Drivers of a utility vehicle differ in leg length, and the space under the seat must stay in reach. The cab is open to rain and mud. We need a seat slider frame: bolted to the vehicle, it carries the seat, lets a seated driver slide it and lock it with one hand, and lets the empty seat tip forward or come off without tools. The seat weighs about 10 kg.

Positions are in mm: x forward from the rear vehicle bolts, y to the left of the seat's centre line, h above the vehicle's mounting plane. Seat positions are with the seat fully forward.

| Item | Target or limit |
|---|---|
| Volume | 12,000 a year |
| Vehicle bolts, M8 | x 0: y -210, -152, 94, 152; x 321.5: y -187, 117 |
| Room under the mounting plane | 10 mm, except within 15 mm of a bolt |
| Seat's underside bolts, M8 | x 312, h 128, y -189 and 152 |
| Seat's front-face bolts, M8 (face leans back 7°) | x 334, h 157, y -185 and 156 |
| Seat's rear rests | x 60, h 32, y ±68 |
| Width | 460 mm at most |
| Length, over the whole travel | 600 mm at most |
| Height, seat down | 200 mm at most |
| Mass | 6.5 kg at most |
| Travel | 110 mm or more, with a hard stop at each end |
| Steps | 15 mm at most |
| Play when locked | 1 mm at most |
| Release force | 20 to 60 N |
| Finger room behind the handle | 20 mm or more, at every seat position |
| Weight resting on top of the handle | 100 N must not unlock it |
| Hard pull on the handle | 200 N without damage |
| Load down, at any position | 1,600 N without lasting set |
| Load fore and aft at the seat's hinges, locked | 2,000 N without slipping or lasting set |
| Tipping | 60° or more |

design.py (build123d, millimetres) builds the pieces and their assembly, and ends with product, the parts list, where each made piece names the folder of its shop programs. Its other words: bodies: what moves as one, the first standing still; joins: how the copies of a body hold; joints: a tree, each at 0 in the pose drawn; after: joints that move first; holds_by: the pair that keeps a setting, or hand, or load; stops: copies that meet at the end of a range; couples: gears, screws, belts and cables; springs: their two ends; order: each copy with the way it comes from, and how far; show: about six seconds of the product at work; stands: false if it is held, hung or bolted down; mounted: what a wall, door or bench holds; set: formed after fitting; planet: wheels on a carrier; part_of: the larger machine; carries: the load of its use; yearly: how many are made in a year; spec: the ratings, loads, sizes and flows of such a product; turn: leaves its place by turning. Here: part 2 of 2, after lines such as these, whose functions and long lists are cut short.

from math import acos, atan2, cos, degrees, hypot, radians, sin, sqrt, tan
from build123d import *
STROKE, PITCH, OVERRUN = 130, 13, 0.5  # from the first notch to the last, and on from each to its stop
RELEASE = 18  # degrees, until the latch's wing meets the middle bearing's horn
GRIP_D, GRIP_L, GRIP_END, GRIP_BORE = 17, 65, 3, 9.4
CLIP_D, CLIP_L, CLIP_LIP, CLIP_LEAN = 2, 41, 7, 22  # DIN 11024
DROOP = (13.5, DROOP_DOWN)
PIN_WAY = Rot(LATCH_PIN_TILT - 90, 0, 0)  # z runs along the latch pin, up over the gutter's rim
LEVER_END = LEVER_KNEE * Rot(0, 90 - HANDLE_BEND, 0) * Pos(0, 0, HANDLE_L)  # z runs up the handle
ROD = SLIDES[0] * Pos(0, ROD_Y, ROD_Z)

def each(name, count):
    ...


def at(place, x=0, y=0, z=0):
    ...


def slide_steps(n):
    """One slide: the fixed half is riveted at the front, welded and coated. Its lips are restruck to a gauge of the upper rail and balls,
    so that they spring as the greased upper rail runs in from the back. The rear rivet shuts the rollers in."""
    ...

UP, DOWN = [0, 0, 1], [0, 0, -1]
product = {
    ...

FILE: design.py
    "order": [
        *[step for n in (1, 2) for step in slide_steps(n)],
        {"put": ["Latch-1"], "turn": {"at": at(ROD), "axis": [-1, 0, 0], "angle": RELEASE - 1}, "from": UP, "travel": 40},
        {"put": ["Spring-1"], "path": [[0, 0.6, 2], [0, 0, 40]]},
        {"put": ["Lever-1"], "from": [1, 0, 0], "travel": 290},
        {"put": ["Latch pin-1"], "from": at(PIN_WAY, z=1), "travel": 30},  # a hollow anvil backs the latch's curl, through the gutter's middle window
        {"put": ["Grip-1"], "from": at(Rot(LEVER_END.orientation), z=1), "travel": GRIP_L + 5},
        {"group": "carrier", "steps": [
            {"put": ["Centre channel-1"]},
            {"put": ["Rear crossmember-1"], "from": [-1, 0, 0], "travel": 30},
            *[{"put": [copy], "from": UP, "travel": 130} for copy in ("Front crossmember-1", "Brace-1", "Short gusset-1", "Tall gusset-1")],
            {"put": each("Stop lug", 2), "from": DOWN, "travel": 30},
            {"put": ["Pin rib-1"], "from": [0, -1, 0], "travel": 30},
            {"put": each("Hinge pin", 2), "from": [0, -1, 0], "travel": 30}]},
        {"put": ["@carrier"], "from": UP, "travel": 50},
        {"put": each("Washer", 2), "from": UP, "travel": 40},
        {"put": each("Nut", 4), "from": UP, "travel": 40},
        {"put": each("Stud cap", 2), "from": UP, "travel": 40},
        *[step for n in (1, 2) for step in (
            {"group": f"bracket {n}", "steps": [{"put": [f"Hinge arm-{n}"]}, {"put": [f"Seat angle-{n}"], "from": [-1, 0, 0.3], "travel": 40}]},
            {"put": [f"@bracket {n}"], "from": [0, 1, 0], "travel": 50})],
        {"put": each("Clip", 2), "from": [sin(radians(CLIP_LEAN)), 0, -cos(radians(CLIP_LEAN))], "travel": 35},
    ],
    "show": [
        {"move": {"release": RELEASE}, "seconds": 0.5},
        {"move": {"slide": -STROKE}, "seconds": 1.3},
        {"move": {"release": 0}, "seconds": 0.4},
        {"move": {f"tip {n}": droop + 60 for n, droop in enumerate(DROOP, 1)}, "seconds": 1.1},
        {"move": {"tip 1": 0, "tip 2": 0, "release": RELEASE}, "seconds": 1.1},
        {"move": {"slide": 0}, "seconds": 1.3},
        {"move": {"release": 0}, "seconds": 0.4},
    ],
    "carries": [{"on": ["Stud cap-1", "Stud cap-2", "Hinge pin-1", "Hinge pin-2"], "newtons": 1600}],
    "stands": False, "mounted": ["Base-1", "Base-2"], "part_of": "utility vehicle",
    "spec": {"size": [429, 417, 170], "grams": 5700, "loads": [
        *[{"on": each("Hinge pin", 2), "newtons": 2000, "way": [way, 0, 0]} for way in (-1, 1)],
        {"joint": "release", "newtons": 200}]},
}
